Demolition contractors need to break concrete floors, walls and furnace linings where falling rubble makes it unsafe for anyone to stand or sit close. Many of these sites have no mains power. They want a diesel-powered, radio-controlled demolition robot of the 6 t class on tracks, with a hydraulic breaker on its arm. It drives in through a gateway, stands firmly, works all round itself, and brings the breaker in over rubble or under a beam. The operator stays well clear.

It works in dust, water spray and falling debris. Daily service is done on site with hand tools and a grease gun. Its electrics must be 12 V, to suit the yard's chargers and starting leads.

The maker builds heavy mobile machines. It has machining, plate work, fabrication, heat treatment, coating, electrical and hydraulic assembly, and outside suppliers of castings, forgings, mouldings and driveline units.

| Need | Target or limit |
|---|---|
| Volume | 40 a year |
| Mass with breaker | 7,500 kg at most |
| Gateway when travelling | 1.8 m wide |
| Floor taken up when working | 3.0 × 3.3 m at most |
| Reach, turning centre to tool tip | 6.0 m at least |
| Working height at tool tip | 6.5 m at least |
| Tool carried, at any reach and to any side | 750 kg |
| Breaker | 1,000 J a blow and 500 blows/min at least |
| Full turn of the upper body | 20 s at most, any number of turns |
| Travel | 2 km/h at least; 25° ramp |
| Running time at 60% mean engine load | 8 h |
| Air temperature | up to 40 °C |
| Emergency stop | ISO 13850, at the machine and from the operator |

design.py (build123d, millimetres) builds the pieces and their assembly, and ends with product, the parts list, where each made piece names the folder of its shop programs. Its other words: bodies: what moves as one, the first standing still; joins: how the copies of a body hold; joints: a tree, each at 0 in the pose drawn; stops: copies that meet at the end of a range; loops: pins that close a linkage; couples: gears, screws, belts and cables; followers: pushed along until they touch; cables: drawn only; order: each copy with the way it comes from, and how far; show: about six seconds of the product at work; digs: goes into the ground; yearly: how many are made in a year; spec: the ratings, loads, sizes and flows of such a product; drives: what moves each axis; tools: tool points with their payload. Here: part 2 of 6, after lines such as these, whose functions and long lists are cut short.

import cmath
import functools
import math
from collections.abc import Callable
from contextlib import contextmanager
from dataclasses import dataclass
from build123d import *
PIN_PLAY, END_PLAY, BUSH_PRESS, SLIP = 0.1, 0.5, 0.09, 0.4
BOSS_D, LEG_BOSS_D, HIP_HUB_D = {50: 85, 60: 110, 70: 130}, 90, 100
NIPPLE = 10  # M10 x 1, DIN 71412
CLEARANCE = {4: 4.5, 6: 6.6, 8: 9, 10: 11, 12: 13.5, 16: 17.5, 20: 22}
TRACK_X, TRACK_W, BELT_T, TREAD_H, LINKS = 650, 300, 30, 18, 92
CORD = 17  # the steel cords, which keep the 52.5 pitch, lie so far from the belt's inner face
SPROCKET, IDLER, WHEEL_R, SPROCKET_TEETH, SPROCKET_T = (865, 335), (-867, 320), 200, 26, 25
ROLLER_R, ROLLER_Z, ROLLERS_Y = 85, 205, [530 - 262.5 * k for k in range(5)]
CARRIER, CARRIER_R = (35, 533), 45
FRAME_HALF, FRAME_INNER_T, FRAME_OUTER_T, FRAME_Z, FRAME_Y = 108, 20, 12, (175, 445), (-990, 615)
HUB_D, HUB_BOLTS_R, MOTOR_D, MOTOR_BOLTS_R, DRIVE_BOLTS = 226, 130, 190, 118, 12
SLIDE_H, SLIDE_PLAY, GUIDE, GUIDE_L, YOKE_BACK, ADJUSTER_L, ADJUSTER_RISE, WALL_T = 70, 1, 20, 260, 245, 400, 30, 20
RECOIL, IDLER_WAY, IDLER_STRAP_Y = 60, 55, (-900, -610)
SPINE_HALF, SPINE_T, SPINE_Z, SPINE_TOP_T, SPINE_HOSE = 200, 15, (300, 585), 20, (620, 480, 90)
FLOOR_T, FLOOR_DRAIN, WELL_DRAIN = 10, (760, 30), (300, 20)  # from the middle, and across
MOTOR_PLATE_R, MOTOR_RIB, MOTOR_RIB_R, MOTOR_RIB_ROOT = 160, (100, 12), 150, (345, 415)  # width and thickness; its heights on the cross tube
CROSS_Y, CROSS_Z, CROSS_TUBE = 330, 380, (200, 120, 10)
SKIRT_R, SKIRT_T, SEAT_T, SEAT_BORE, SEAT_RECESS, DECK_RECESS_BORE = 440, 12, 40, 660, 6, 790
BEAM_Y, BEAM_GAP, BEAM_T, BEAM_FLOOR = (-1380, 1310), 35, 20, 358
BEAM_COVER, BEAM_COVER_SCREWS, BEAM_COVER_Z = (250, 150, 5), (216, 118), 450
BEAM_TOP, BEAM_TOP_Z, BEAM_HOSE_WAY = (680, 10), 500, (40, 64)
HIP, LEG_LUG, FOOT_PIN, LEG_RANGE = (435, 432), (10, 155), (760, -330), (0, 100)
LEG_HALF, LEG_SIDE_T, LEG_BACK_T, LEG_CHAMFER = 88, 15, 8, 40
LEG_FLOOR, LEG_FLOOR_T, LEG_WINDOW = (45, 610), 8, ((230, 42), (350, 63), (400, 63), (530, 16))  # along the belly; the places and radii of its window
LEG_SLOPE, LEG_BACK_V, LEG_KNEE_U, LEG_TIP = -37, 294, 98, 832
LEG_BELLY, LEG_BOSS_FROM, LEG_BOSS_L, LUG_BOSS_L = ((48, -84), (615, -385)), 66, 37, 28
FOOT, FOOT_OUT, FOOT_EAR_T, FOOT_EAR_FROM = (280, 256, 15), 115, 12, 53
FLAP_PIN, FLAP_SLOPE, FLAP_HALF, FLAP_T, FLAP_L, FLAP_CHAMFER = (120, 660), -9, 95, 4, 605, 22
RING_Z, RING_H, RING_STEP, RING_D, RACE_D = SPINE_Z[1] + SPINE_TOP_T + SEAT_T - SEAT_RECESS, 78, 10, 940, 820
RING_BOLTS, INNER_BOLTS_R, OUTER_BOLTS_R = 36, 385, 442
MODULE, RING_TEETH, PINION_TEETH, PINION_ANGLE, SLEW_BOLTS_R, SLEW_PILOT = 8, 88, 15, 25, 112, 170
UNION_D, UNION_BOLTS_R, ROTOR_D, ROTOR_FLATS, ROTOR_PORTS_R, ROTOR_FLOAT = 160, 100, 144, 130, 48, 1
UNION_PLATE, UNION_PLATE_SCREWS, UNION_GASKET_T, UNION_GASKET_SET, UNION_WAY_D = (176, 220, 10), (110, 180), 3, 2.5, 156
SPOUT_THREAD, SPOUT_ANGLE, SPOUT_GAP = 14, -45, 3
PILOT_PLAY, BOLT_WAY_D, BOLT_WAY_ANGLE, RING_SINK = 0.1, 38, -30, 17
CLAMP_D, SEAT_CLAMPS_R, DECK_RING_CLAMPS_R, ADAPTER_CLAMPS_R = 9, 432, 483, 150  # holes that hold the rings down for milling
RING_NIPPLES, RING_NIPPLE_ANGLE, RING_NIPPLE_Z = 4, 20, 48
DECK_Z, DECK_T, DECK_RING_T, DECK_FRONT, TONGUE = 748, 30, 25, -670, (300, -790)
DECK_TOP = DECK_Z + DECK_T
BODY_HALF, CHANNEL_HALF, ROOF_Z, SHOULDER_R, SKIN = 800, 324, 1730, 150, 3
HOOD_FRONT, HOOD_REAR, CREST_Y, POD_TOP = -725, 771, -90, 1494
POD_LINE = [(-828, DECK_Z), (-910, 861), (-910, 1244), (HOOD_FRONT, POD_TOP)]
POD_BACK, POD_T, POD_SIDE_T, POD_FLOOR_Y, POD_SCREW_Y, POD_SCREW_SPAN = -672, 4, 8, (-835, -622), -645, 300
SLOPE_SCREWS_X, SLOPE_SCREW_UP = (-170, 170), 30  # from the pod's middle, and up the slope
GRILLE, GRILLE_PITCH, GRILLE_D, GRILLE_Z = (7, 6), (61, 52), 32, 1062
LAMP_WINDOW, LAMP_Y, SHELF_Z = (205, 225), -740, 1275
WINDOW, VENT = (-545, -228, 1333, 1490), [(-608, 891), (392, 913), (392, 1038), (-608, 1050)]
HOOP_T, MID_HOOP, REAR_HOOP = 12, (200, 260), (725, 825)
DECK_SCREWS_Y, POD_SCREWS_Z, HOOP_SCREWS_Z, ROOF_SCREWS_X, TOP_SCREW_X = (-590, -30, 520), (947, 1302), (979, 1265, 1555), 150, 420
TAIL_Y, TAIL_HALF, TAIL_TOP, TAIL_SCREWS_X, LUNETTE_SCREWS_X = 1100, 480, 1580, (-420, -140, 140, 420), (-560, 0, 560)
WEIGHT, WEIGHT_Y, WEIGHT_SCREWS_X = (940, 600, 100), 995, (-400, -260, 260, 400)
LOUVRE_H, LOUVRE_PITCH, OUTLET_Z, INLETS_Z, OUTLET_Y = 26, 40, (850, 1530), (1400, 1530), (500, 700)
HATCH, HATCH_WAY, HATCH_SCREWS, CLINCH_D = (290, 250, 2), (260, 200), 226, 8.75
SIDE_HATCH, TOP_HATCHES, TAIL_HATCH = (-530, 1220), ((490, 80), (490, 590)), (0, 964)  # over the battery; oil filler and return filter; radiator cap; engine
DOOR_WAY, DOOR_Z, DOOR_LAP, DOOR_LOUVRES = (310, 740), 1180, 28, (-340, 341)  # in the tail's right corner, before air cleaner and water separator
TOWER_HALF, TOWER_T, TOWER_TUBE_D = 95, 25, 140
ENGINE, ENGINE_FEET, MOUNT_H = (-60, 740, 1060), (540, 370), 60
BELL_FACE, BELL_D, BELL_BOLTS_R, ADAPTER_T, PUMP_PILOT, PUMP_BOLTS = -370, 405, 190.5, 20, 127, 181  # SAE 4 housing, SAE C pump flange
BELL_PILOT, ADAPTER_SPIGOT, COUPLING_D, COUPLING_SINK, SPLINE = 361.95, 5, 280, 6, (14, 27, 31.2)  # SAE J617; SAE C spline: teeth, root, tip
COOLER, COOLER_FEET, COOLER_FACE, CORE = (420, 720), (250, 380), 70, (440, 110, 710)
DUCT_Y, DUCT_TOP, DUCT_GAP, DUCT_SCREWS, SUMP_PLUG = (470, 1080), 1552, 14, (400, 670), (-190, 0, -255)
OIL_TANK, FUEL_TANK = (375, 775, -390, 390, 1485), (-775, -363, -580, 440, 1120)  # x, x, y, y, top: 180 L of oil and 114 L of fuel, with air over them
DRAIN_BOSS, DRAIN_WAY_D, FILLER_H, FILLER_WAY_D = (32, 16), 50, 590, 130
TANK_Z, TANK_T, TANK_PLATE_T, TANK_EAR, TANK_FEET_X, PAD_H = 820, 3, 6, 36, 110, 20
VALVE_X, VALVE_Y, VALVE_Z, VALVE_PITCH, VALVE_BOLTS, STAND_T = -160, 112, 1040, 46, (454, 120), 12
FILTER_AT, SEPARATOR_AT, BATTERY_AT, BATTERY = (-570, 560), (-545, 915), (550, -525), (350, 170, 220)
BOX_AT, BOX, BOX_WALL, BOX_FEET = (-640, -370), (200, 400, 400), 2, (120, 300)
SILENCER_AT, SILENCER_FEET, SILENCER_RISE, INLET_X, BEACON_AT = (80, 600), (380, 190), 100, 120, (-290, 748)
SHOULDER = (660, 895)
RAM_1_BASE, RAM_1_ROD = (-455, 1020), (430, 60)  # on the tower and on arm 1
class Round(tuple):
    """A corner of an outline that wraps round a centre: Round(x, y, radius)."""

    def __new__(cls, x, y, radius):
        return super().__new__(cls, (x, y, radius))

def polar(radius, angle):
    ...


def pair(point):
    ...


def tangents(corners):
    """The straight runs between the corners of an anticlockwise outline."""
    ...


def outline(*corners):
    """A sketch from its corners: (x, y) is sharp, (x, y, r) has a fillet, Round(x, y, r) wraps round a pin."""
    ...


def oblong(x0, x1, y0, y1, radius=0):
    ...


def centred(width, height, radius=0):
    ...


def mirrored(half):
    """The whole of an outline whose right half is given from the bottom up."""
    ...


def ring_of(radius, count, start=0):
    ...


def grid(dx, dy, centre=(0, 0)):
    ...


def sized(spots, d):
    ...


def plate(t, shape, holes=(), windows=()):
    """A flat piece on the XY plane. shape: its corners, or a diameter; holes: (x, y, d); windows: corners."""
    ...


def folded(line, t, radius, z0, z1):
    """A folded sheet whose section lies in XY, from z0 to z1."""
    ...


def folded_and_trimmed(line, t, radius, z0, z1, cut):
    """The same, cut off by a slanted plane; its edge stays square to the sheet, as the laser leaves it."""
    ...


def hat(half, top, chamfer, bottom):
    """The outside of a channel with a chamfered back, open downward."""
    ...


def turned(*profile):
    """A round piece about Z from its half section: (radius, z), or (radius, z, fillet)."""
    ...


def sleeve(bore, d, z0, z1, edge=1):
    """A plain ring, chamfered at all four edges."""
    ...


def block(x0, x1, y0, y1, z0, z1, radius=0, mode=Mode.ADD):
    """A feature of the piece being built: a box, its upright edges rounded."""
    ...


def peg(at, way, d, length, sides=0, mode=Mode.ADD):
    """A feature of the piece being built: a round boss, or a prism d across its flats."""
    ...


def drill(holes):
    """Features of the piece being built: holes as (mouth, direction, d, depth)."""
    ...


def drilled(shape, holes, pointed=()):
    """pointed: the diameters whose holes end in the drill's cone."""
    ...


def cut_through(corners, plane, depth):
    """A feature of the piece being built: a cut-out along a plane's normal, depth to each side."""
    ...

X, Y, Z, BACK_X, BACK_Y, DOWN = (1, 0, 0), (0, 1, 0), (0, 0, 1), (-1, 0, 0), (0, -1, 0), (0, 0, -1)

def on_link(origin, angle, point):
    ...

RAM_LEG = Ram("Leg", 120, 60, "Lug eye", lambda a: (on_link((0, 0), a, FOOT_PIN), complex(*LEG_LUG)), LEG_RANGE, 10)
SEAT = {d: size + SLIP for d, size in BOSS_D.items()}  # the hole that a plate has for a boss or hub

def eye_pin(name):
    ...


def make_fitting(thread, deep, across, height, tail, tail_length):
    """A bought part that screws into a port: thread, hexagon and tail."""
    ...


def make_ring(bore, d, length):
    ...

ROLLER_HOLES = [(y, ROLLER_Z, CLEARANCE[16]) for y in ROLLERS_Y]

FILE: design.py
FRAME_NOSE = [(FRAME_Y[0] + 90, FRAME_Z[1]), (FRAME_Y[0], FRAME_Z[1] - 60), (FRAME_Y[0], FRAME_Z[0] + 70), (FRAME_Y[0] + 100, FRAME_Z[0])]
WALL_Y = IDLER[0] + YOKE_BACK + ADJUSTER_L
FRAME_TOP_T, DRIVE_START = 10, 180 / DRIVE_BOLTS


def make_track_frame_outer():
    return plate(FRAME_OUTER_T, [*FRAME_NOSE, (FRAME_Y[1], FRAME_Z[0], 25), (FRAME_Y[1], FRAME_Z[1])], ROLLER_HOLES)


def make_track_frame_inner():
    """It also carries the travel drive and the carrier roller."""
    (y, z), top = CARRIER, FRAME_Z[1]
    shape = [*FRAME_NOSE, (FRAME_Y[1], FRAME_Z[0]), Round(*SPROCKET, MOTOR_PLATE_R), (FRAME_Y[1] - 60, top, 100), (y + 80, top, 20), Round(y, z, 32), (y - 80, top, 20)]
    bolts = [(SPROCKET[0] + a, SPROCKET[1] + b) for a, b in ring_of(MOTOR_BOLTS_R, DRIVE_BOLTS, DRIVE_START)]
    return plate(FRAME_INNER_T, shape, [*ROLLER_HOLES, (y, z, CLEARANCE[16]), (*SPROCKET, MOTOR_D + SLIP), *sized(bolts, CLEARANCE[16])])


def make_motor_rib():
    """A hairpin of flat plate round the travel motor's bolts, on edge: it leads the track's offset pull into the cross tube. Its section lies in (y, z)."""
    (width, t), wall = MOTOR_RIB, CROSS_Y + CROSS_TUBE[0] / 2
    low, high = ((wall, z) for z in MOTOR_RIB_ROOT)
    out, back, _ = tangents([low, Round(*SPROCKET, MOTOR_RIB_R), high])
    inside = lambda run, end: pair(run[end] + 1j * t * (run[1] - run[0]) / abs(run[1] - run[0]))
    with BuildPart() as part:
        with BuildSketch():
            with BuildLine():
                for a, b, c, d, r in ((low, pair(out[1]), pair(back[0]), high, MOTOR_RIB_R), (inside(out, 0), inside(out, 1), inside(back, 0), inside(back, 1), MOTOR_RIB_R - t)):
                    Line(a, b)
                    ThreePointArc(b, (SPROCKET[0] + r, SPROCKET[1]), c)
                    Line(c, d)
                Line(low, inside(out, 0))
                Line(high, inside(back, 1))
            make_face()
        extrude(amount=width)
    return part.part


def idler_fork(end, crotch):
    """A plate between the frame's sides, forked round the idler: its prongs take the idler's side load."""
    tip = IDLER_STRAP_Y[0]
    half = [(IDLER_WAY, crotch, 25), (IDLER_WAY, tip), (FRAME_HALF, tip), (FRAME_HALF, end)]
    return mirrored(half)


def make_track_frame_top():
    return plate(FRAME_TOP_T, idler_fork(FRAME_Y[1], IDLER[0] + RECOIL + 175), [(0, WALL_Y - 40, 70)])  # the hole lets a grease gun reach the adjuster


def make_idler_strap():
    return plate(FRAME_TOP_T, idler_fork(IDLER_STRAP_Y[1], IDLER[0] + RECOIL + 155))


def make_spring_wall():
    axis = IDLER[1] + ADJUSTER_RISE
    return plate(WALL_T, oblong(-FRAME_HALF, FRAME_HALF, axis - 55, FRAME_Z[1] - FRAME_TOP_T), [(s * 35, axis, CLEARANCE[16]) for s in (1, -1)])


def make_idler_guide():
    return plate(GUIDE_L, centred(GUIDE, GUIDE))


def make_sprocket():
    """Its pitch circle is that of the track's cords, CORD outside the roots of its teeth."""
    with BuildPart() as part:
        with BuildSketch():
            Circle(WHEEL_R)
            with PolarLocations(WHEEL_R, SPROCKET_TEETH):
                add(outline((-5, -14), (22, -5), (22, 5), (-5, 14)))
            Circle((HUB_D + SLIP) / 2, mode=Mode.SUBTRACT)
            with PolarLocations(HUB_BOLTS_R, DRIVE_BOLTS):
                Circle(CLEARANCE[16] / 2, mode=Mode.SUBTRACT)
        extrude(amount=SPROCKET_T)
    return part.part


# ---------------------------------------------------------------- bought running gear; Z points outward
WHEELS = [(*SPROCKET, WHEEL_R), (*CARRIER, CARRIER_R), (*IDLER, WHEEL_R), (ROLLERS_Y[0], ROLLER_Z, ROLLER_R)]


def belt_line(offset):
    return [Round(y, z, r + offset) for y, z, r in WHEELS]


def belt_stations():
    """A place on the inside of the belt for each steel core, evenly spaced along the cords; X along the belt and Y inward."""
    runs, legs = tangents(belt_line(CORD)), []
    for k, (y, z, r) in enumerate(belt_line(CORD)):
        centre, (a, b) = complex(y, z), runs[k]
        start = cmath.phase(runs[k - 1][1] - centre)
        legs.append((r * ((cmath.phase(a - centre) - start) % math.tau), lambda s, c=centre, r=r, start=start: (c + cmath.rect(r, start + s / r), start + s / r + math.pi / 2)))
        legs.append((abs(b - a), lambda s, a=a, b=b: (a + (b - a) * s / abs(b - a), cmath.phase(b - a))))
    total, places = sum(length for length, _ in legs), []
    first = -(WHEEL_R + CORD) * cmath.phase(runs[-1][1] - complex(*SPROCKET))  # a tooth points straight back
    for n in range(LINKS):
        s = (first + (n + 0.5) * total / LINKS) % total
        for length, along in legs:
            if s <= length:
                spot, angle = along(s)
                places.append(Pos(*pair(spot)) * Rot(0, 0, math.degrees(angle)) * Pos(0, CORD))
                break
            s -= length
    return places


def make_track():
    def band(inner, outer, z0, z1):
        return plate(z1 - z0, belt_line(outer), windows=[belt_line(inner)]).moved(Pos(0, 0, z0))

    stations, half = belt_stations(), TRACK_W / 2
    tread = plate(TRACK_W, [(-15, 8 - BELT_T), (-11, -BELT_T - TREAD_H), (11, -BELT_T - TREAD_H), (15, 8 - BELT_T)]).moved(Pos(0, 0, -half))
    core = plate(50, oblong(-11, 11, 4 - BELT_T, -0.02)).moved(Pos(0, 0, -25))
    lug = plate(22, [(-10, -2), (10, -2), (6, 24), (-6, 24)])
    with BuildPart() as part:
        add([band(0.4, BELT_T, -half, -18), band(0.4, BELT_T, 18, half)])
        add([feature.moved(place) for place in stations for feature in (tread, core, lug.moved(Pos(0, 0, 26)), lug.moved(Pos(0, 0, -48)))])
    return part.part


def make_roller(radius, neck, bore):
    end = [(bore / 2, 85), (radius - 4, 85), (radius, 81), (radius, 52), (neck, 50)]
    return turned(*[(r, -z) for r, z in end], *end[::-1])


AXLE_TAPS = [((0, 0, s * FRAME_HALF), (0, 0, -s), 16, 35) for s in (1, -1)]


def make_roller_axle(d, collar, outer_end=FRAME_HALF):
    shape = turned((0, -FRAME_HALF), (collar / 2, -FRAME_HALF), (collar / 2, -85.2), (d / 2, -85.2), (d / 2, 85.2), (collar / 2, 85.2), (collar / 2, outer_end), (0, outer_end))
    return drilled(shape, AXLE_TAPS if outer_end == FRAME_HALF else AXLE_TAPS[1:])


def make_idler():
    end = [(25.1, 62), (65, 62), (70, 14), (160, 10), (170, 23), (WHEEL_R - 3, 23), (WHEEL_R, 20)]
    return turned(*[(r, -z) for r, z in end], *end[::-1])


YOKE_TAPS = [((YOKE_BACK, ADJUSTER_RISE, s * 78), BACK_X, 12, 28) for s in (1, -1)]


def make_idler_yoke():
    with BuildPart() as part:
        peg((0, 0, -70), Z, 50, 140)
        for z0, z1 in ((62.3, FRAME_HALF - SLIDE_PLAY), (SLIDE_PLAY - FRAME_HALF, -62.3)):
            block(-70, 90, -SLIDE_H / 2, SLIDE_H / 2, z0, z1, 8)
        for z0, z1 in ((62.3, 86), (-86, -62.3)):
            block(80, YOKE_BACK - 10, -20, 30, z0, z1)
        block(YOKE_BACK - 35, YOKE_BACK, -22, ADJUSTER_RISE + 55, -87, 87)
        drill(YOKE_TAPS)
    return part.part


ADJUSTER_TAPS = [((0, s * 35, ADJUSTER_L), DOWN, 16, 30) for s in (1, -1)]


def make_adjuster():
    """Recoil spring and grease cylinder, sold preloaded as one unit, with the grease valve on top."""
    start = 15 + RECOIL
    with BuildPart() as part:
        peg((0, 0, start), Z, 70, ADJUSTER_L - start)
        peg((0, 0, start + 8), Z, 106, ADJUSTER_L - start - 8)  # the spring
        peg((0, 0, ADJUSTER_L - 40), Z, 110, 40)
        peg((50, 0, ADJUSTER_L - 25), X, 19, 18, sides=6)
        peg((68, 0, ADJUSTER_L - 25), X, 7, 8)
        drill([*ADJUSTER_TAPS, ((0, 0, start), Z, 50.2, 160 + RECOIL)])
    return part.part


def make_adjuster_rod():
    """Grease pushes it out to tension the track; let off, or under rubble, it goes back with the yoke."""
    with BuildPart() as part:
        block(-50, 50, -87, 87, 0, 15, 10)
        peg((0, 0, 15), Z, 50, RECOIL + 155)
        drill([((0, s * 78, 0), Z, CLEARANCE[12], 15) for s in (1, -1)])
    return part.part


MOTOR_TAPS = [((x, y, -FRAME_HALF), Z, 16, 31) for x, y in ring_of(MOTOR_BOLTS_R, DRIVE_BOLTS, DRIVE_START)]
HUB_TAPS = [((x, y, -SPROCKET_T / 2), DOWN, 16, 28) for x, y in ring_of(HUB_BOLTS_R, DRIVE_BOLTS)]


def make_travel_motor():
    with BuildPart() as part:
        add(turned((0, -250), (70, -250), (MOTOR_D / 2, -200), (MOTOR_D / 2, -FRAME_HALF), (138, -FRAME_HALF), (138, -74), (110, -70), (110, -46), (70, -46), (70, 60), (0, 60)))
        block(-55, 55, -50, 50, -285, -240, 10)
        fittings("Travel motor")
        drill(MOTOR_TAPS)
    return part.part


def make_travel_hub():
    r, seat = HUB_D / 2, -SPROCKET_T / 2
    shape = turned((70.1, -45.8), (150, -45.8), (150, seat), (r, seat), (r, 110), (r - 14, 124), (0, 124), (0, 60.2), (70.1, 60.2))
    return drilled(shape, HUB_TAPS)


# ================================================================ leg beams, in (outward, up)
LUG_AT = (HIP[0] + LEG_LUG[0], HIP[1] + LEG_LUG[1])
FLAP_AXLE_D, FLAP_AXLE_HALF, LEG_VALVE_SCREWS = 26, FLAP_HALF - FLAP_T - END_PLAY, 120
BEAM_SHAPE = mirrored([Round(*HIP, HIP[1] - BEAM_FLOOR), Round(*LUG_AT, 55), (310, 610, 40), (165, 610, 25), Round(*FLAP_PIN, 26), (70, 562, 45)])
BEAM_HOLES = [(s * x, y, d) for s in (1, -1) for x, y, d in ((*HIP, HIP_HUB_D + SLIP), (*LUG_AT, LEG_BOSS_D + SLIP), (*FLAP_PIN, FLAP_AXLE_D + SLIP), (225, 545, 50))]


def make_beam_face():
    return plate(BEAM_T, BEAM_SHAPE, [*BEAM_HOLES, *sized(grid(*BEAM_COVER_SCREWS, (0, BEAM_COVER_Z)), 8)], [oblong(-90, 90, BEAM_COVER_Z - 48, BEAM_COVER_Z + 48, 12)])


def make_beam_back():
    return plate(BEAM_T, BEAM_SHAPE, [*BEAM_HOLES, (0, BEAM_COVER_Z, 80), *((s * LEG_VALVE_SCREWS / 2, BEAM_COVER_Z, 8) for s in (1, -1))])


def make_beam_floor():
    return plate(FLOOR_T, centred(700, 2 * BEAM_GAP))


def make_beam_web():
    """It stands in line with a side of the spine, and hands the face plate's load to it; the leg's hoses pass through."""
    low = BEAM_FLOOR + FLOOR_T
    return plate(SPINE_T, oblong(-BEAM_GAP, BEAM_GAP, low, BEAM_TOP_Z), windows=[[(x, z + BEAM_COVER_Z, r) for x, z, r in centred(*BEAM_HOSE_WAY, 18)]])


def make_beam_top():
    """It closes the beam to a box, under the notch between the flaps."""
    return plate(BEAM_TOP[1], centred(BEAM_TOP[0], 2 * BEAM_GAP))


def make_beam_cover():
    return plate(BEAM_COVER[2], centred(*BEAM_COVER[:2], 8), sized(grid(*BEAM_COVER_SCREWS), CLEARANCE[8]))


def make_flap_axle():
    end = [(0, FLAP_AXLE_HALF - 26), (5, FLAP_AXLE_HALF - 26), (5, FLAP_AXLE_HALF), (FLAP_AXLE_D / 2 - 1, FLAP_AXLE_HALF), (FLAP_AXLE_D / 2, FLAP_AXLE_HALF - 1)]
    return turned(*[(r, -z) for r, z in end], *end[::-1])


def make_shoulder_screw():
    with BuildPart() as part:
        add(turned((0, -16), (5, -16), (5, 0), (6, 0), (6, 5), (9, 5), (9, 14), (0, 14)))
        peg((0, 0, 14), DOWN, 6, 5, sides=6, mode=Mode.SUBTRACT)
    return part.part


def make_leg_valve():
    with BuildPart() as part:
        block(-75, 75, -40, 40, 0, 45, 4)
        for x in (-25, 25):
            peg((x, 0, 45), Z, 36, 30)
        fittings("Leg valve")
        drill([((s * LEG_VALVE_SCREWS / 2, 0, 0), Z, CLEARANCE[8], 45) for s in (1, -1)])
    return part.part


# ================================================================ legs, from the hip pin
LEG_INSIDE, LEG_SEAM_V = LEG_HALF - LEG_SIDE_T, LEG_BACK_V - LEG_CHAMFER - LEG_BACK_T * math.sqrt(0.5)
LEG_SOLE = FOOT[2] + 16 - HIP[1]


def on_leg(u, v):
    return pair(on_link((0, 0), LEG_SLOPE, (u, v)))


def leg_tip_height(v):
    """Where a line along the leg, v above the hip pin, meets the tip."""
    return v / math.cos(math.radians(LEG_SLOPE)) + LEG_TIP * math.tan(math.radians(LEG_SLOPE))


def make_leg_side():
    shape = [Round(0, 0, 72), (*LEG_BELLY[0], 60), (*LEG_BELLY[1], 40), (LEG_TIP, LEG_SOLE), (LEG_TIP, leg_tip_height(LEG_SEAM_V)), on_leg(LEG_KNEE_U, LEG_SEAM_V)]
    return plate(LEG_SIDE_T, shape, sized([(0, 0), FOOT_PIN], LEG_BOSS_D + SLIP))


def make_leg_back():
    """The chamfered back, along Z; it is cut upright at the tip."""
    slope = math.radians(LEG_SLOPE)
    tip = Plane((0, 0, LEG_TIP / math.cos(slope)), z_dir=(0, -math.sin(slope), math.cos(slope)))
    return folded_and_trimmed(LEG_BACK_LINE, LEG_BACK_T, 10, LEG_KNEE_U, 1000, tip)


LEG_BACK_LINE = mirrored([(LEG_HALF, LEG_BACK_V - LEG_CHAMFER), (LEG_HALF - LEG_CHAMFER, LEG_BACK_V)])


def make_leg_floor():
    """It closes the leg to a box against the foot's fore-and-aft load; the holding valve and its hoses dip into its window as the leg folds."""
    window = [Round(at, 0, radius) for at, radius in LEG_WINDOW]
    return plate(LEG_FLOOR_T, oblong(*LEG_FLOOR, -LEG_INSIDE, LEG_INSIDE), windows=[window + window[-2:0:-1]])


def make_leg_tip():
    half = [(LEG_HALF, LEG_SOLE), (LEG_HALF, leg_tip_height(LEG_BACK_V - LEG_CHAMFER)), (LEG_HALF - LEG_CHAMFER, leg_tip_height(LEG_BACK_V), 15)]
    return plate(8, mirrored(half), sized(grid(60, 60, (0, LEG_SOLE + 70)), 12.5))


FOOT_DROP = HIP[1] + FOOT_PIN[1] - FOOT[2]


def make_foot_plate():
    return plate(FOOT[2], oblong(FOOT_OUT - FOOT[0], FOOT_OUT, -FOOT[1] / 2, FOOT[1] / 2, 15))


def make_foot_ear():
    return plate(FOOT_EAR_T, [(-60, -FOOT_DROP), (55, -FOOT_DROP), Round(0, 0, 50)], [(0, 0, eye_pin(RAM_LEG.eyes[0]) + SLIP)])


FLAP_SEAT = ((on_link(HIP, LEG_SLOPE, (LEG_KNEE_U, LEG_BACK_V)) - complex(*FLAP_PIN)) * polar(1, -FLAP_SLOPE)).imag  # its underside rests on the knee


def make_flap():
    """It covers the rod, and rides up on the leg's back when the leg folds. Z runs outward from the hinge."""
    side = Plane.ZY
    with BuildPart() as part:
        add(folded(hat(FLAP_HALF, FLAP_SEAT + FLAP_T, FLAP_CHAMFER, -112), FLAP_T, 5, -24, FLAP_L))
        cut_through([(-40, -24), (-40, -130), (300, -130), (150, -24, 40)], side, 120)
        cut_through([(430, -130), (640, -130), (640, 5)], side, 120)
        drill([((-120, 0, 0), X, 12.5, 240)])
    return part.part


# ================================================================ slew bearing, drive and union, all bought
PINION_AT = pair(polar(MODULE * (RING_TEETH - PINION_TEETH) / 2, PINION_ANGLE))
INNER_BOLTS, OUTER_BOLTS = ring_of(INNER_BOLTS_R, RING_BOLTS), ring_of(OUTER_BOLTS_R, RING_BOLTS)
SLEW_BOLTS = ring_of(SLEW_BOLTS_R, 8, 22.5)
OUTER_RING_TAPS = [((x, y, RING_STEP + RING_H), DOWN, 16, 46) for x, y in OUTER_BOLTS]
RING_NIPPLE_TAPS = [((x * RING_D / 2, y * RING_D / 2, RING_NIPPLE_Z), (-x, -y, 0), NIPPLE, 10) for x, y in ring_of(1, RING_NIPPLES, RING_NIPPLE_ANGLE)]
BOLT_WAY = pair(polar(INNER_BOLTS_R, BOLT_WAY_ANGLE))


def gear(teeth, root, tip, thicker):
    """Involute teeth of 20 degrees, the first at the pinion's angle; root and tip in modules from the pitch circle."""
    pitch, pressure = MODULE * teeth / 2, math.radians(20)
    involute = lambda r: math.tan(a := math.acos(min(pitch * math.cos(pressure) / r, 1))) - a
    radii = [pitch + MODULE * (root + (tip - root) * k / 4) for k in range(5)]
    flank = [(r, math.pi / 2 / teeth + thicker / 2 / pitch + involute(pitch) - involute(r)) for r in radii]
    tooth = [(r, -a) for r, a in flank] + flank[::-1]
    return [pair(cmath.rect(r, a + math.radians(PINION_ANGLE) + math.tau * k / teeth)) for k in range(teeth) for r, a in tooth]


def make_slew_inner_ring():
    with BuildPart() as part:
        add(turned((300, 0), (RACE_D / 2, 0), (RACE_D / 2, 38), (RACE_D / 2 + 10, 48), (RACE_D / 2, 58), (RACE_D / 2, RING_H), (300, RING_H)))
        with BuildSketch():
            Polygon(*gear(RING_TEETH, -0.75, 1.25, 0.4), align=None)
        extrude(amount=RING_H, mode=Mode.SUBTRACT)
        drill([((x, y, RING_H), DOWN, d, depth) for x, y in INNER_BOLTS for d, depth in ((CLEARANCE[16], RING_H), (26, RING_SINK))])
    return part.part


def make_slew_outer_ring():
    race, top = RACE_D / 2 + 0.1, RING_STEP + RING_H
    return drilled(turned((race, RING_STEP), (RING_D / 2, RING_STEP), (RING_D / 2, top), (race, top), (race, 58), (race + 10, 48), (race, 38)), OUTER_RING_TAPS + RING_NIPPLE_TAPS)


def make_slew_motor():
    """Piston motor, brake and two planetary stages; z = 0 is the flange on the deck."""
    with BuildPart() as part:
        add(turned((30.1, -50), (SLEW_PILOT / 2, -50), (SLEW_PILOT / 2, 0), (126, 0), (126, 22), (92, 22), (92, 170), (99, 175), (99, 250), (75, 262), (75, 380), (0, 380), (0, 100), (30.1, 100)))
        block(-50, 50, -65, 65, 380, 440, 10)
        fittings("Slew motor")
        drill([((x, y, 0), Z, CLEARANCE[12], 22) for x, y in SLEW_BOLTS])
    return part.part


def make_slew_pinion():
    z = RING_Z + 6 - DECK_TOP
    with BuildPart() as part:
        with BuildSketch(Plane.XY.offset(z)):
            Polygon(*gear(PINION_TEETH, -1.25, 1, -0.4), align=None)
        extrude(amount=RING_H - 8)
        peg((0, 0, z), Z, 60, 99.8 - z)
    return part.part


UNION_Z = SPINE_Z[1] + SPINE_TOP_T
UNION_PLATE_Z = DECK_TOP + UNION_GASKET_SET
ROTOR_H = UNION_PLATE_Z + UNION_PLATE[2] + 4.5 - UNION_Z
SPOUT_AT = pair(polar(MODULE * RING_TEETH / 2, SPOUT_ANGLE))


def make_union_housing():
    shape = turned((0, -190), (UNION_D / 2, -190), (UNION_D / 2, 0), (116, 0), (116, 15), (UNION_D / 2, 15), (UNION_D / 2, 80), (50.1, 80), (50.1, -155.8), (58.1, -155.8), (58.1, -170), (0, -170))
    return drilled(shape, [((x, y, 0), Z, CLEARANCE[12], 15) for x, y in ring_of(UNION_BOLTS_R, 4, 45)])


def make_union_rotor():
    """Its thrust collar keeps it in the housing. Its head has seven ports round the slip rings' cable gland, and two flats to turn it by."""
    with BuildPart() as part:
        add(turned((0, -169.8), (58, -169.8), (58, -156), (50, -156), (50, 80.2), (ROTOR_D / 2, 80.2), (ROTOR_D / 2, ROTOR_H - 1), (ROTOR_D / 2 - 1, ROTOR_H), (0, ROTOR_H)))
        for s in (1, -1):
            block(*sorted((s * ROTOR_FLATS / 2, s * ROTOR_D)), -ROTOR_D, ROTOR_D, UNION_PLATE_Z - UNION_Z, ROTOR_H, mode=Mode.SUBTRACT)
        fittings("Union rotor")
    return part.part


def make_union_plate():
    """Bolted to the deck, it turns the rotor by its flats, and leaves it free to float."""
    with BuildPart() as part:
        add(plate(UNION_PLATE[2], centred(*UNION_PLATE[:2], 30), sized(grid(*UNION_PLATE_SCREWS), CLEARANCE[10])))
        with BuildSketch():
            Circle(ROTOR_D / 2 + ROTOR_FLOAT)
            Rectangle(ROTOR_FLATS + 2 * ROTOR_FLOAT, 2 * ROTOR_D, mode=Mode.INTERSECT)
        extrude(amount=UNION_PLATE[2], mode=Mode.SUBTRACT)
    return part.part


def make_union_gasket():
    """Squeezed under the union plate and stretched round the rotor, it keeps water and grit out of the slew gear's well."""
    return plate(UNION_GASKET_T, centred(*UNION_PLATE[:2], 30), [(0, 0, ROTOR_D - 2), *sized(grid(*UNION_PLATE_SCREWS), CLEARANCE[10])])


def make_grease_spout():
    """It ends just over the inner ring's teeth; greased while the body is slewed, it fills each tooth space in turn."""
    with BuildPart() as part:
        add(make_fitting(SPOUT_THREAD, 12, 19, 10, 6.5, 9))
        peg((0, 0, 0), DOWN, 8, DECK_TOP - RING_Z - RING_H - SPOUT_GAP)
    return part.part


def make_blanking_plug():
    """It shuts the hole through which, as the body is slewed, each bolt of the inner ring can be tightened."""
    r = BOLT_WAY_D / 2 + 0.4
    return turned((0, -14), (r - 1.5, -14), (r, -11), (r, 0), (r + 4, 0), (r + 4, 3), (0, 3))


# ================================================================ upper frame
INSIDE_HALF = BODY_HALF - SKIN
POD_X, POD_WIDTH = (INSIDE_HALF + CHANNEL_HALF) / 2, INSIDE_HALF - CHANNEL_HALF - 2 * POD_SIDE_T
DECK_MID = DECK_Z + DECK_T / 2
TAIL_LINE = mirrored([(INSIDE_HALF, REAR_HOOP[1] + 2 * SKIN), (TAIL_HALF, TAIL_Y)])
HOOP_SCREW_Y, MID_SCREW_Y = HOOD_REAR - 23, sum(MID_HOOP) / 2
ENGINE_MOUNTS = grid(*ENGINE_FEET, ENGINE[:2])
COOLER_BOLTS = grid(*COOLER_FEET, COOLER)
FILTER_BOLTS = [(FILTER_AT[0] + s * 70, FILTER_AT[1]) for s in (1, -1)]
SEPARATOR_BOLTS = [(SEPARATOR_AT[0] + s * 65, SEPARATOR_AT[1]) for s in (1, -1)]
BATTERY_BOLTS = [(BATTERY_AT[0] + s * (BATTERY[0] / 2 + 34), BATTERY_AT[1]) for s in (1, -1)]
POD_BOLTS = [(s * POD_X + k * POD_SCREW_SPAN / 2, POD_SCREW_Y) for s in (1, -1) for k in (1, -1)]
WEIGHT_BOLTS = [(x, WEIGHT_Y + WEIGHT[2] / 2) for x in WEIGHT_SCREWS_X]


def tank_middle(tank):
    return ((tank[0] + tank[1]) / 2, (tank[2] + tank[3]) / 2)


def tank_feet(tank, centre=(0, 0)):
    return grid(2 * TANK_FEET_X, tank[3] - tank[2] + TANK_EAR, centre)

def make_deck():
    half = [(TONGUE[0], TONGUE[1], 40), (TONGUE[0], DECK_FRONT), (INSIDE_HALF, DECK_FRONT), (INSIDE_HALF, REAR_HOOP[1]), (TAIL_HALF - 4, TAIL_Y - SKIN)]
    tapped = [*sized([(PINION_AT[0] + x, PINION_AT[1] + y) for x, y in SLEW_BOLTS], 12), *sized([*ENGINE_MOUNTS, *COOLER_BOLTS, *POD_BOLTS], 12),
              *sized([p for tank in (OIL_TANK, FUEL_TANK) for p in tank_feet(tank, tank_middle(tank))], 12),
              *sized([*grid(*UNION_PLATE_SCREWS), *FILTER_BOLTS], 10), *sized([*BATTERY_BOLTS, *SEPARATOR_BOLTS], 8), (*SPOUT_AT, SPOUT_THREAD)]
    shape = plate(DECK_T, mirrored(half), [(0, 0, UNION_WAY_D), (*PINION_AT, SLEW_PILOT + 4), *sized(OUTER_BOLTS, CLEARANCE[16]), *sized(WEIGHT_BOLTS, CLEARANCE[20]),
                                           *sized([tank_middle(OIL_TANK), tank_middle(FUEL_TANK)], DRAIN_WAY_D), (ENGINE[0] + SUMP_PLUG[0], ENGINE[1], 80), (*BOLT_WAY, BOLT_WAY_D), *tapped])
    edge = [((s * INSIDE_HALF, y, DECK_T / 2), (-s, 0, 0), 8, 22) for s in (1, -1) for y in DECK_SCREWS_Y]
    return drilled(shape, [*edge, *(((x, TAIL_Y - SKIN, DECK_T / 2), BACK_Y, 8, 22) for x in TAIL_SCREWS_X)])


def blank_deck_ring():
    with BuildPart() as part:
        with BuildSketch():
            Circle(RING_D / 2 + 25)
            Circle(RACE_D / 2 + 3, mode=Mode.SUBTRACT)
            add(outline(pair(polar(OUTER_BOLTS_R, PINION_ANGLE - 25)), pair(polar(OUTER_BOLTS_R + 40, PINION_ANGLE)), pair(polar(OUTER_BOLTS_R, PINION_ANGLE + 25)), Round(*PINION_AT, SLEW_PILOT / 2 + 30)))
            with Locations(PINION_AT):
                Circle((SLEW_PILOT + PILOT_PLAY) / 2, mode=Mode.SUBTRACT)
            with Locations(*OUTER_BOLTS):
                Circle(CLEARANCE[16] / 2, mode=Mode.SUBTRACT)
            with Locations(*ring_of(DECK_RING_CLAMPS_R, 4, 45)):
                Circle(CLAMP_D / 2, mode=Mode.SUBTRACT)
        extrude(amount=DECK_RING_T)
    return part.part


DECK_RECESS = RING_Z + RING_STEP + RING_H - DECK_Z + DECK_RING_T


def make_deck_ring():
    """After welding, the seat that centres the bearing's outer ring and the slew motor's pilot are milled in one set-up: they set the gears' backlash."""
    with BuildPart() as part:
        add(blank_deck_ring())
        add(make_ring(DECK_RECESS_BORE, RING_D + PILOT_PLAY, DECK_RECESS), mode=Mode.SUBTRACT)
    return part.part


def make_tower_cheek():
    """In (forward, up): the shoulder's hub at the front, the first cylinder's pin at the rear."""
    shape = [(RAM_1_BASE[0] - 90, DECK_TOP), (SHOULDER[0] + 105, DECK_TOP), Round(*SHOULDER, 110), (450, 925, 120), (-120, 925, 200), Round(*RAM_1_BASE, 90)]
    return plate(TOWER_T, shape, [(*SHOULDER, TOWER_TUBE_D + SLIP), (*RAM_1_BASE, SEAT[70])])


def make_tower_web():
    return plate(20, oblong(0, 135, -TOWER_HALF, TOWER_HALF))


def make_valve_stand():
    reach = VALVE_BOLTS[0] / 2 + 20
    half = [(170, DECK_TOP), (170, 880, 20), (reach, 940), (reach, VALVE_Z + 90, 15)]
    return plate(STAND_T, mirrored(half), sized(grid(*VALVE_BOLTS, (0, VALVE_Z)), 10))


def hoop(half, span, holes):
    """A rolled flat bar that carries the hoods; its section lies in (x, z), and it runs along -y."""
    line = mirrored([(half, DECK_TOP), (half, ROOF_Z - SKIN)])
    return drilled(folded(line, HOOP_T, SHOULDER_R - SKIN - HOOP_T, -span[1], -span[0]), holes)


def roof_taps(y):
    return [((s * x, ROOF_Z - SKIN, -y), BACK_Y, 8, HOOP_T) for s in (1, -1) for x in (ROOF_SCREWS_X, TOP_SCREW_X)]


def make_mid_hoop():
    """It stands back from the hoods, so that their vent panels pass."""
    return hoop(INSIDE_HALF - 3, MID_HOOP, roof_taps(MID_SCREW_Y))


def make_rear_hoop():
    sides = [((s * INSIDE_HALF, z, -HOOP_SCREW_Y), (-s, 0, 0), 8, HOOP_T) for s in (1, -1) for z in HOOP_SCREWS_Z]
    edge = [((x, ROOF_Z - SKIN - HOOP_T / 2, -REAR_HOOP[1]), Z, 6, 18) for x in LUNETTE_SCREWS_X]
    return hoop(INSIDE_HALF, REAR_HOOP, [*roof_taps(HOOP_SCREW_Y), *sides, *edge, ((BEACON_AT[0], ROOF_Z - SKIN, -BEACON_AT[1]), BACK_Y, 10, HOOP_T)])


def make_counterweight():
    w, h, t = WEIGHT
    return drilled(plate(t, mirrored([(w / 2, 0), (w / 2, h, 40)])), [((x, 0, t / 2), Y, 20, 50) for x in WEIGHT_SCREWS_X])


# ================================================================ pods, hoods, roof and tail
# Like all cut sheet and plate, their blanks are brushed on both faces before folding and coating; the edges, broken 0.3 to 0.5, are drawn square
SLOPE = complex(CREST_Y - HOOD_FRONT, ROOF_Z - POD_TOP)
SLOPE_L, SLOPE_WAY = abs(SLOPE), SLOPE / abs(SLOPE)
POD_LIP = (POD_BACK, POD_TOP + (POD_BACK - HOOD_FRONT) * SLOPE.imag / SLOPE.real)
POD_SCREW_AT = HOOD_FRONT + 25
SLOPE_FACE = Plane((0, HOOD_FRONT, POD_TOP), x_dir=X, z_dir=(0, *pair(1j * SLOPE_WAY)))  # the lips of the pods, under the slopes


def make_pod_side():
    return plate(POD_SIDE_T, [(POD_BACK, DECK_Z), POD_LIP, *[(*p, 9) for p in POD_LINE[:0:-1]], POD_LINE[0]], [(-816, 1013, 45), *((POD_SCREW_AT, z, 8) for z in POD_SCREWS_Z)])


def make_pod_face():
    """Its section lies in (y, z): chin, grille, lamp window and a lip under the hood."""
    knee, top = (complex(*p) for p in POD_LINE[2:])
    middle, way = (knee + top) / 2, (top - knee) / abs(top - knee)
    with BuildPart() as part:
        add(folded([POD_LIP, *POD_LINE[::-1]], POD_T, 5, -POD_WIDTH / 2, POD_WIDTH / 2))
        cut_through(centred(*LAMP_WINDOW, 8), Plane(pair(middle), x_dir=Z, z_dir=pair(1j * way)), 10)
        drill([((POD_LINE[1][0], GRILLE_Z + (j - (GRILLE[1] - 1) / 2) * GRILLE_PITCH[1], (i - (GRILLE[0] - 1) / 2) * GRILLE_PITCH[0]), X, GRILLE_D, POD_T)
               for i in range(GRILLE[0]) for j in range(GRILLE[1])])
        drill([((*pair(top + SLOPE_SCREW_UP * SLOPE_WAY), x), (*pair(-1j * SLOPE_WAY), 0), CLINCH_D, POD_T) for x in SLOPE_SCREWS_X])
    return part.part


def make_pod_floor():
    return plate(POD_SIDE_T, oblong(-POD_WIDTH / 2, POD_WIDTH / 2, *POD_FLOOR_Y), [(s * POD_SCREW_SPAN / 2, POD_SCREW_Y, CLEARANCE[12]) for s in (1, -1)])


def make_lamp_shelf():
    shape = folded([(-875, SHELF_Z - POD_T), (POD_BACK - 4, SHELF_Z - POD_T), (POD_BACK - 4, 1480)], POD_T, 5, -POD_WIDTH / 2, POD_WIDTH / 2)
    return drilled(shape, [((LAMP_Y, SHELF_Z, 0), BACK_Y, CLEARANCE[10], POD_T), ((POD_BACK - 4, SHELF_Z + 105, 0), BACK_X, 24, POD_T)])


LAMP_TAPS = [((0, 0, 0), Z, 10, 14)]


def make_work_light():
    with BuildPart() as part:
        block(-56, 56, -25, 35, 50, 162, 10)
        block(-63, 63, -12, 12, 0, 5)
        peg((0, 0, 0), Z, 22, LAMP_TAPS[0][3])
        for s in (1, -1):
            block(s * 59.5 - 3.5, s * 59.5 + 3.5, -12, 12, 0, 115)
        for x in range(-40, 41, 20):
            block(x - 3, x + 3, 35, 48, 58, 154)
        for x, z in grid(50, 50, (0, 106)):
            peg((x, -25, z), BACK_Y, 42, 3)
        drill(LAMP_TAPS)
    return part.part


def louvres(x0, x1, heights, face):
    """Features of the sheet being built: a column of slots."""
    for z in range(*heights, LOUVRE_PITCH):
        cut_through(oblong(x0, x1, z - LOUVRE_H / 2, z + LOUVRE_H / 2, 5), face, 10)


def hatch_way(face, way, spots):
    """Features of the sheet being built: an opening about a plane's origin, and the holes of its clinch nuts."""
    cut_through(centred(*way, 20), face, 10)
    drill([(face.from_local_coords((x, y, -10)), face.z_dir, CLINCH_D, 20) for x, y in spots])


def tail_face(k, z=0):
    """The outside of one of the tail wall's three flats, about its middle."""
    a, b = Vector(TAIL_LINE[k]), Vector(TAIL_LINE[k + 1])
    return Plane((a + b) / 2 + Vector(0, 0, z), x_dir=b - a, z_dir=(b - a).cross(Vector(Z)))


HOOD_HATCHES = [Plane((BODY_HALF, *SIDE_HATCH), x_dir=Y, z_dir=X), *(Plane((*at, ROOF_Z), x_dir=X, z_dir=Z) for at in TOP_HATCHES)]
ENGINE_HATCH, DOOR_FACE = Plane((*TAIL_HATCH, TAIL_TOP + SKIN), x_dir=X, z_dir=Z), tail_face(2, DOOR_Z)
HATCH_SPOTS, DOOR_SPOTS = [(0, s * HATCH_SCREWS / 2) for s in (1, -1)], grid(DOOR_WAY[0] + DOOR_LAP, DOOR_WAY[1] - 200)


def make_hatch():
    return plate(HATCH[2], centred(*HATCH[:2], 20), sized(HATCH_SPOTS, CLEARANCE[6]))


def make_service_door():
    """Its slots let the engine's and the fan's air in."""
    with BuildPart() as part:
        add(plate(HATCH[2], centred(DOOR_WAY[0] + 2 * DOOR_LAP, DOOR_WAY[1] + DOOR_LAP, 20), sized(DOOR_SPOTS, CLEARANCE[6])))
        louvres(10 - DOOR_WAY[0] / 2, DOOR_WAY[0] / 2 - 10, DOOR_LOUVRES, Plane.XY)
    return part.part


def hood(side, window):
    """A side of the body, rolled over into the roof; its section lies in (x, z), and it runs along -y."""
    line = [(side * BODY_HALF, DECK_Z), (side * BODY_HALF, ROOF_Z), (side * CHANNEL_HALF, ROOF_Z)][::side]
    slope = Plane((0, POD_TOP, -HOOD_FRONT), z_dir=(0, SLOPE.real, SLOPE.imag))
    wall = Plane((side * BODY_HALF, 0, 0), x_dir=DOWN, z_dir=X)
    screws = [*((y, DECK_MID) for y in DECK_SCREWS_Y), *((POD_SCREW_AT, z) for z in POD_SCREWS_Z), *((HOOP_SCREW_Y, z) for z in HOOP_SCREWS_Z)]
    with BuildPart() as part:
        add(folded_and_trimmed(line, SKIN, SHOULDER_R - SKIN, -HOOD_REAR, -HOOD_FRONT, slope))
        cut_through([(*p, 25) for p in VENT], wall, 10)
        if window:
            cut_through(oblong(*WINDOW, 15), wall, 10)
            x, y = (a + b for a, b in zip(tank_middle(FUEL_TANK), FUEL_UNITS["Fuel cap"]))
            drill([((x, ROOF_Z, -y), BACK_Y, FILLER_WAY_D, SKIN)])  # over the fuel filler
        else:
            louvres(*OUTLET_Y, OUTLET_Z, wall)
            for face in HOOD_HATCHES:
                hatch_way(Plane(Plane.XZ.location.inverse() * face.location), HATCH_WAY, HATCH_SPOTS)
        drill([((side * BODY_HALF, z, -y), (-side, 0, 0), CLEARANCE[8], SKIN) for y, z in screws])
        drill([((side * TOP_SCREW_X, ROOF_Z, -y), BACK_Y, CLEARANCE[8], SKIN) for y in (MID_SCREW_Y, HOOP_SCREW_Y)])
    return part.part


def make_hood_left():
    return hood(1, window=False)


def make_hood_right():
    return hood(-1, window=True)


def make_slope_left():
    """The sloping front of the hood, with a lip along the channel. Y is its thickness, and -Z runs up the slope."""
    lip, start = CHANNEL_HALF - 2 * SKIN, (ROOF_Z - SHOULDER_R - POD_TOP) / SLOPE_WAY.imag
    with BuildPart() as part:
        add(folded([(BODY_HALF, SKIN), (lip, SKIN), (lip, -32)], SKIN, SKIN, -SLOPE_L, 0))
        with BuildSketch(Plane.XZ.offset(-10)):
            add(outline(*oblong(BODY_HALF - SHOULDER_R, BODY_HALF + 10, -SLOPE_L - 10, -start)))
            with Locations((BODY_HALF - SHOULDER_R, -start)):
                Ellipse(SHOULDER_R, SLOPE_L - start, mode=Mode.SUBTRACT)
        extrude(amount=20, mode=Mode.SUBTRACT)
        drill([((POD_X + x, 0, -SLOPE_SCREW_UP), Y, CLEARANCE[6], SKIN) for x in SLOPE_SCREWS_X])
    return part.part


def make_slope_right():
    with BuildPart() as part:
        add(make_slope_left())
        mirror(about=Plane.YZ, mode=Mode.REPLACE)
    return part.part


def make_vent_panel():
    (y0, z0), (y1, _), _, (_, z1) = VENT
    slots = [oblong(y - 3, y + 3, z0 + 42, z1 - 32, 2.5) for y in range(y0 + 50, y1 - 30, 30)]
    return plate(2, oblong(y0 - 20, y1 + 20, z0 - 20, z1 + 20, 10), windows=slots)


def make_roof():
    holes = [(s * ROOF_SCREWS_X, y) for s in (1, -1) for y in (MID_SCREW_Y, HOOP_SCREW_Y)] + grid(*SILENCER_FEET, SILENCER_AT)
    return plate(SKIN, oblong(1 - CHANNEL_HALF, CHANNEL_HALF - 1, MID_HOOP[0], HOOD_REAR), [*sized(holes, CLEARANCE[8]), (*BEACON_AT, CLEARANCE[10]), (SILENCER_AT[0] + INLET_X, SILENCER_AT[1], 90)])


def make_tail_wall():
    """Its corners sweep a radius of 1200, 27 inside the folded legs' flaps. The left corner lets the cooler's air out; the other slots let air in, and the right corner has the service door."""
    with BuildPart() as part:
        add(folded(TAIL_LINE, SKIN, SKIN, DECK_Z, TAIL_TOP))
        louvres(-165, 165, OUTLET_Z, tail_face(0))
        for x in (-300, 0, 300):
            louvres(x - 130, x + 130, INLETS_Z, tail_face(1))
        hatch_way(DOOR_FACE, DOOR_WAY, DOOR_SPOTS)
        drill([((x, TAIL_Y, DECK_MID), BACK_Y, CLEARANCE[8], SKIN) for x in TAIL_SCREWS_X])
    return part.part


def make_tail_roof():
    with BuildPart() as part:
        add(plate(SKIN, [(INSIDE_HALF, REAR_HOOP[1] + SKIN), *TAIL_LINE, (-INSIDE_HALF, REAR_HOOP[1] + SKIN)]))
        hatch_way(Plane(TAIL_HATCH), HATCH_WAY, HATCH_SPOTS)
    return part.part


# The duct shuts the cooler's outlet off from the engine bay: 1.7 m3/s leave by 0.23 m2 of slots in the left hood and the tail's corner
DUCT_X = (COOLER[0] + COOLER_FACE, INSIDE_HALF - DUCT_GAP)
DUCT_BOLTS = grid(*DUCT_SCREWS, (0, (CORE[1] + CORE[2]) / 2))


def make_duct_wall():
    face = Plane((DUCT_X[0], COOLER[1], DECK_TOP), x_dir=Y, z_dir=X)
    with BuildPart() as part:
        add(folded([(DUCT_X[0], DUCT_Y[1]), (DUCT_X[0], DUCT_Y[0]), (DUCT_X[1], DUCT_Y[0])], SKIN, SKIN, DECK_TOP + 1, DUCT_TOP))
        cut_through(oblong(-CORE[0] / 2, CORE[0] / 2, *CORE[1:], 10), face, 10)
        for s in (1, -1):
            cut_through(oblong(s * COOLER_FEET[1] / 2 - 27, s * COOLER_FEET[1] / 2 + 27, -5, 10), face, 10)
        drill([(face.from_local_coords(spot), X, CLEARANCE[8], SKIN) for spot in DUCT_BOLTS])
    return part.part


def make_duct_roof():
    (x0, x1), (y0, y1) = DUCT_X, DUCT_Y
    return plate(SKIN, [(x0, y0), (x1, y0), (x1, REAR_HOOP[1] + 12), (x0 + 6, y1), (x0, y1)])


def make_duct_seal():
    """Glued in the hood, it meets the duct's edge."""
    y0, y1, top = DUCT_Y[0] - 10, REAR_HOOP[0] - 2, DUCT_TOP + 12
    return plate(DUCT_GAP, [(y0, DECK_TOP + 2), (y0 + 22, DECK_TOP + 2), (y0 + 22, top - 22), (y1, top - 22), (y1, top), (y0, top)])


def make_lunette():
    shape = mirrored([(BODY_HALF, TAIL_TOP - 20), (BODY_HALF, ROOF_Z, SHOULDER_R)])
    return plate(SKIN, shape, [(x, ROOF_Z - SKIN - HOOP_T / 2, CLEARANCE[6]) for x in LUNETTE_SCREWS_X])


SILENCER_FOOT_T = 5


def make_silencer():
    with BuildPart() as part:
        peg((-225, 0, SILENCER_RISE), X, 130, 450)
        peg((INLET_X, 0, SILENCER_RISE), DOWN, 56, SILENCER_RISE + 30)
        for x in (-SILENCER_FEET[0] / 2, SILENCER_FEET[0] / 2):
            block(x - 20, x + 20, -110, 110, 0, SILENCER_FOOT_T)
            block(x - 3, x + 3, -45, 45, 0, SILENCER_RISE)
        with BuildLine() as tail_pipe:
            FilletPolyline((-220, 0, SILENCER_RISE + 25), (-310, 0, SILENCER_RISE + 55), (-400, 0, SILENCER_RISE + 15), radius=70)
        with BuildSketch(Plane(tail_pipe.line @ 0, z_dir=tail_pipe.line % 0)):
            Circle(33)
            Circle(31, mode=Mode.SUBTRACT)
        sweep(path=tail_pipe.wire())
        drill([((x, y, 0), Z, CLEARANCE[8], SILENCER_FOOT_T) for x, y in grid(*SILENCER_FEET)])
    return part.part


def make_heat_shield():
    """Its section lies in (y, z) above the silencer's feet, and it runs along x."""
    line = mirrored([(112, 2), (78, 2), (78, 140), (42, 176)])
    with BuildPart() as part:
        add(folded(line, 2, 2.5, -230, 230))
        drill([((-100, y, z), X, 20, 200) for y in (45, 78, 111) for z in range(-198, 199, 36)])
        drill([((x, 2, z), BACK_Y, CLEARANCE[8], 2) for z, x in grid(*SILENCER_FEET)])
    return part.part


def make_beacon():
    return turned((0, -18), (5, -18), (5, 0), (18, 0), (18, 70), (28, 78), (28, 128, 18), (0, 128))


# ================================================================ tanks
def tank_size(tank):
    return (tank[1] - tank[0], tank[3] - tank[2], tank[4] - TANK_Z - 2 * TANK_PLATE_T)


def make_tank_wall(tank):
    """One long side and one end; two make the tank."""
    w, length, h = tank_size(tank)
    return folded([(w / 2, TANK_T - length / 2), (w / 2, length / 2), (-w / 2, length / 2)], TANK_T, TANK_T, 0, h)


def make_tank_floor(tank):
    w, length, _ = tank_size(tank)
    return plate(TANK_PLATE_T, centred(w + 6, length + 2 * TANK_EAR, 10), [*sized(tank_feet(tank), CLEARANCE[12]), (0, 0, 18)])


def make_tank_baffle(tank):
    w, _, h = tank_size(tank)
    return plate(TANK_T, mirrored([(w / 2 - 50, 0), (w / 2 - TANK_T, 47), (w / 2 - TANK_T, h - 60)]), [(0, 110, 90)])


OIL_UNITS = {"Return filter": (-85, 115, 120), "Suction filter": (30, -70, 100), "Breather": (15, 70, 60), "Level sensor": (0, -280, 40), "Drain inlet": (60, 310, 60)}  # on the lid: x, y, hole
BAFFLE_Y = {OIL_TANK: 20, FUEL_TANK: 100}
FUEL_UNITS = {"Fuel cap": (-6, 390, 60), "Fuel sender": (84, 310, 50)}
BOX_PADS = grid(*BOX_FEET, (BOX_AT[0] - tank_middle(FUEL_TANK)[0], BOX_AT[1] - tank_middle(FUEL_TANK)[1]))


def flange_screws(unit):
    x, y, d = unit
    return [(x, y + s * (d / 2 + 16)) for s in (1, -1)]


def make_tank_lid(tank):
    w, length, _ = tank_size(tank)
    units = (OIL_UNITS if tank == OIL_TANK else FUEL_UNITS).values()
    return plate(TANK_PLATE_T, centred(w, length, 6), [*units, *sized([p for unit in units for p in flange_screws(unit)], 6)])


def make_tank_foot():
    return sleeve(CLEARANCE[12], 35, 0, TANK_Z - DECK_TOP)


def turned_drain_boss():
    r, h = DRAIN_BOSS[0] / 2, DRAIN_BOSS[1]
    return turned((0, 0), (r, 0), (r, h - 1), (r - 1, h), (0, h))


def make_drain_boss():
    return drilled(turned_drain_boss(), [((0, 0, 0), Z, 16, DRAIN_BOSS[1])])


def make_tank_pad():
    return turned((0, 0), (14, 0), (15, 1), (15, PAD_H - 1), (14, PAD_H), (4, PAD_H), (4, 4), (0, 4))


def make_lid_unit(name, depth, height):
    """A filter, breather, cap or sender that hangs in a tank's lid on a two-screw flange."""
    d = {**OIL_UNITS, **FUEL_UNITS}[name][2]
    with BuildPart() as part:
        add(plate(8, [Round(0, -d / 2 - 16, 12), Round(0, 0, d / 2 + 8), Round(0, d / 2 + 16, 12), Round(0, 0, d / 2 + 8)], sized(flange_screws((0, 0, d)), CLEARANCE[6])))
        add(turned((0, -depth), (d / 2 - 8, -depth), (d / 2 - 8, -10), (d / 2 - 1, -10), (d / 2 - 1, 0), (d / 2 + 4, 0), (d / 2 + 4, height, 8), (0, height)))
        fittings(name)
    return part.part


def make_footed_filter(name, d, height, span, screw):
    with BuildPart() as part:
        block(-span / 2 - 14, span / 2 + 14, -d / 2, d / 2, 0, 12, 12)
        block(-d / 2, d / 2, -d / 2, d / 2, 0, 80, 12)
        add(turned((0, 80), (d / 2 - 6, 80), (d / 2 - 6, height, 20), (0, height)))
        fittings(name)
        drill([((s * span / 2, 0, 0), Z, CLEARANCE[screw], 12) for s in (1, -1)])
    return part.part


# ================================================================ power unit, all bought but the adapter and the fan guard; X runs along the crankshaft
FOOT_Z, ENGINE_FOOT_T = DECK_TOP + MOUNT_H - ENGINE[2], 15
BELL_BOLTS = ring_of(BELL_BOLTS_R, 12, 15)
FLYWHEEL_FACE, FAN_AT, CLEANER_PAD = BELL_FACE + 50, (340, -20, 130), (-315, 0, 235)
GEAR_CASE, GEAR_CASE_FACE = (-190, 140, -90, 200), 295  # y, y, z, z
FAN_GUARD_SCREWS = [(y, z) for y in (-160, 110) for z in (-60, 170)]
COUPLING_BOLTS = ring_of(120, 4, 45)
ENGINE_TAPS = [*(((BELL_FACE, y, z), X, 10, 26) for y, z in BELL_BOLTS), *(((CLEANER_PAD[0], s * 70, CLEANER_PAD[2]), DOWN, 10, 24) for s in (1, -1)),
               *(((GEAR_CASE_FACE, y, z), BACK_X, 8, 20) for y, z in FAN_GUARD_SCREWS)]
FLYWHEEL_TAPS = [((FLYWHEEL_FACE, y, z), X, 10, 24) for y, z in COUPLING_BOLTS]
FAN_PILOT, FAN_SCREWS = 30, ring_of(30, 4)
FAN_TAPS = [((FAN_AT[0], FAN_AT[1] + y, FAN_AT[2] + z), BACK_X, 8, 18) for y, z in FAN_SCREWS]
CRANK_D, FAN_SHAFT_D, PULLEYS, BELT_X = 60, 40, (140, 110), (300, 318)


def make_engine():
    """Four cylinders in line, turbocharged."""
    with BuildPart() as part:
        block(-260, 260, -130, 130, -100, 270, 20)
        block(-230, 230, -110, 110, -255, -100, 35)  # sump
        block(-250, 250, -105, 105, 270, 370, 12)  # head
        block(-235, 235, -80, 80, 370, 445, 30)  # rocker cover
        peg((150, 0, 445), Z, 50, 20)
        peg((BELL_FACE, 0, 0), X, BELL_D, 112)
        block(CLEANER_PAD[0] - 40, -258, -90, 90, 150, CLEANER_PAD[2], 8)
        peg(SUMP_PLUG, DOWN, 22, 10, sides=6)
        block(260, GEAR_CASE_FACE, *GEAR_CASE, 12)
        peg((266, -130, 190), Z, 40, 155)  # thermostat housing
        peg((262, -40, -80), DOWN, 44, 12)  # water pump's inlet
        block(-40, 262, -205, -128, 70, 220, 15)  # injection pump
        block(-220, 200, -160, -100, 285, 355, 20)  # inlet manifold
        peg((-210, 100, 320), X, 90, 420)  # exhaust manifold
        peg((-90, 175, 385), X, 135, 70)  # turbine
        peg((-200, 175, 385), X, 125, 60)  # compressor
        peg((-215, 175, 385), X, 60, 215)
        peg((120, 165, 220), X, 125, 170)  # alternator
        peg((-258, 160, 60), X, 100, 220)  # starter
        peg((-150, -125, 20), BACK_Y, 85, 95)  # oil filter
        for x, y in grid(*ENGINE_FEET):
            block(x - 35, x + 35, *sorted((y * 0.6, y + math.copysign(35, y))), FOOT_Z, FOOT_Z + ENGINE_FOOT_T)
            block(x - 20, x + 20, *sorted((y * 0.6, y * 0.72)), FOOT_Z, -60)
        fittings("Engine")
        drill([((BELL_FACE, 0, 0), X, d, depth) for d, depth in ((BELL_PILOT, 8), (350, 105), (CRANK_D + 0.2, 700))])
        drill([*ENGINE_TAPS, ((GEAR_CASE_FACE, *FAN_AT[1:]), BACK_X, FAN_SHAFT_D + 0.2, 80), *(((x, y, FOOT_Z), Z, CLEARANCE[12], ENGINE_FOOT_T) for x, y in grid(*ENGINE_FEET))])
    return part.part


def make_crankshaft():
    """With its pulley, and the flywheel whose recess centres the coupling."""
    with BuildPart() as part:
        peg((FLYWHEEL_FACE - COUPLING_SINK, 0, 0), X, 340, COUPLING_SINK + 54.8)
        peg((FLYWHEEL_FACE, 0, 0), X, CRANK_D, 630)
        peg((295.2, 0, 0), X, PULLEYS[0], 28)
        drill([((FLYWHEEL_FACE, 0, 0), BACK_X, COUPLING_D + PILOT_PLAY, COUPLING_SINK), *FLYWHEEL_TAPS])
    return part.part


def make_fan_pulley():
    with BuildPart() as part:
        peg((215.2, *FAN_AT[1:]), X, FAN_SHAFT_D, 80)
        peg((295.2, *FAN_AT[1:]), X, PULLEYS[1], FAN_AT[0] - 295.2)
        peg(FAN_AT, X, FAN_PILOT, 8)
        drill(FAN_TAPS)
    return part.part
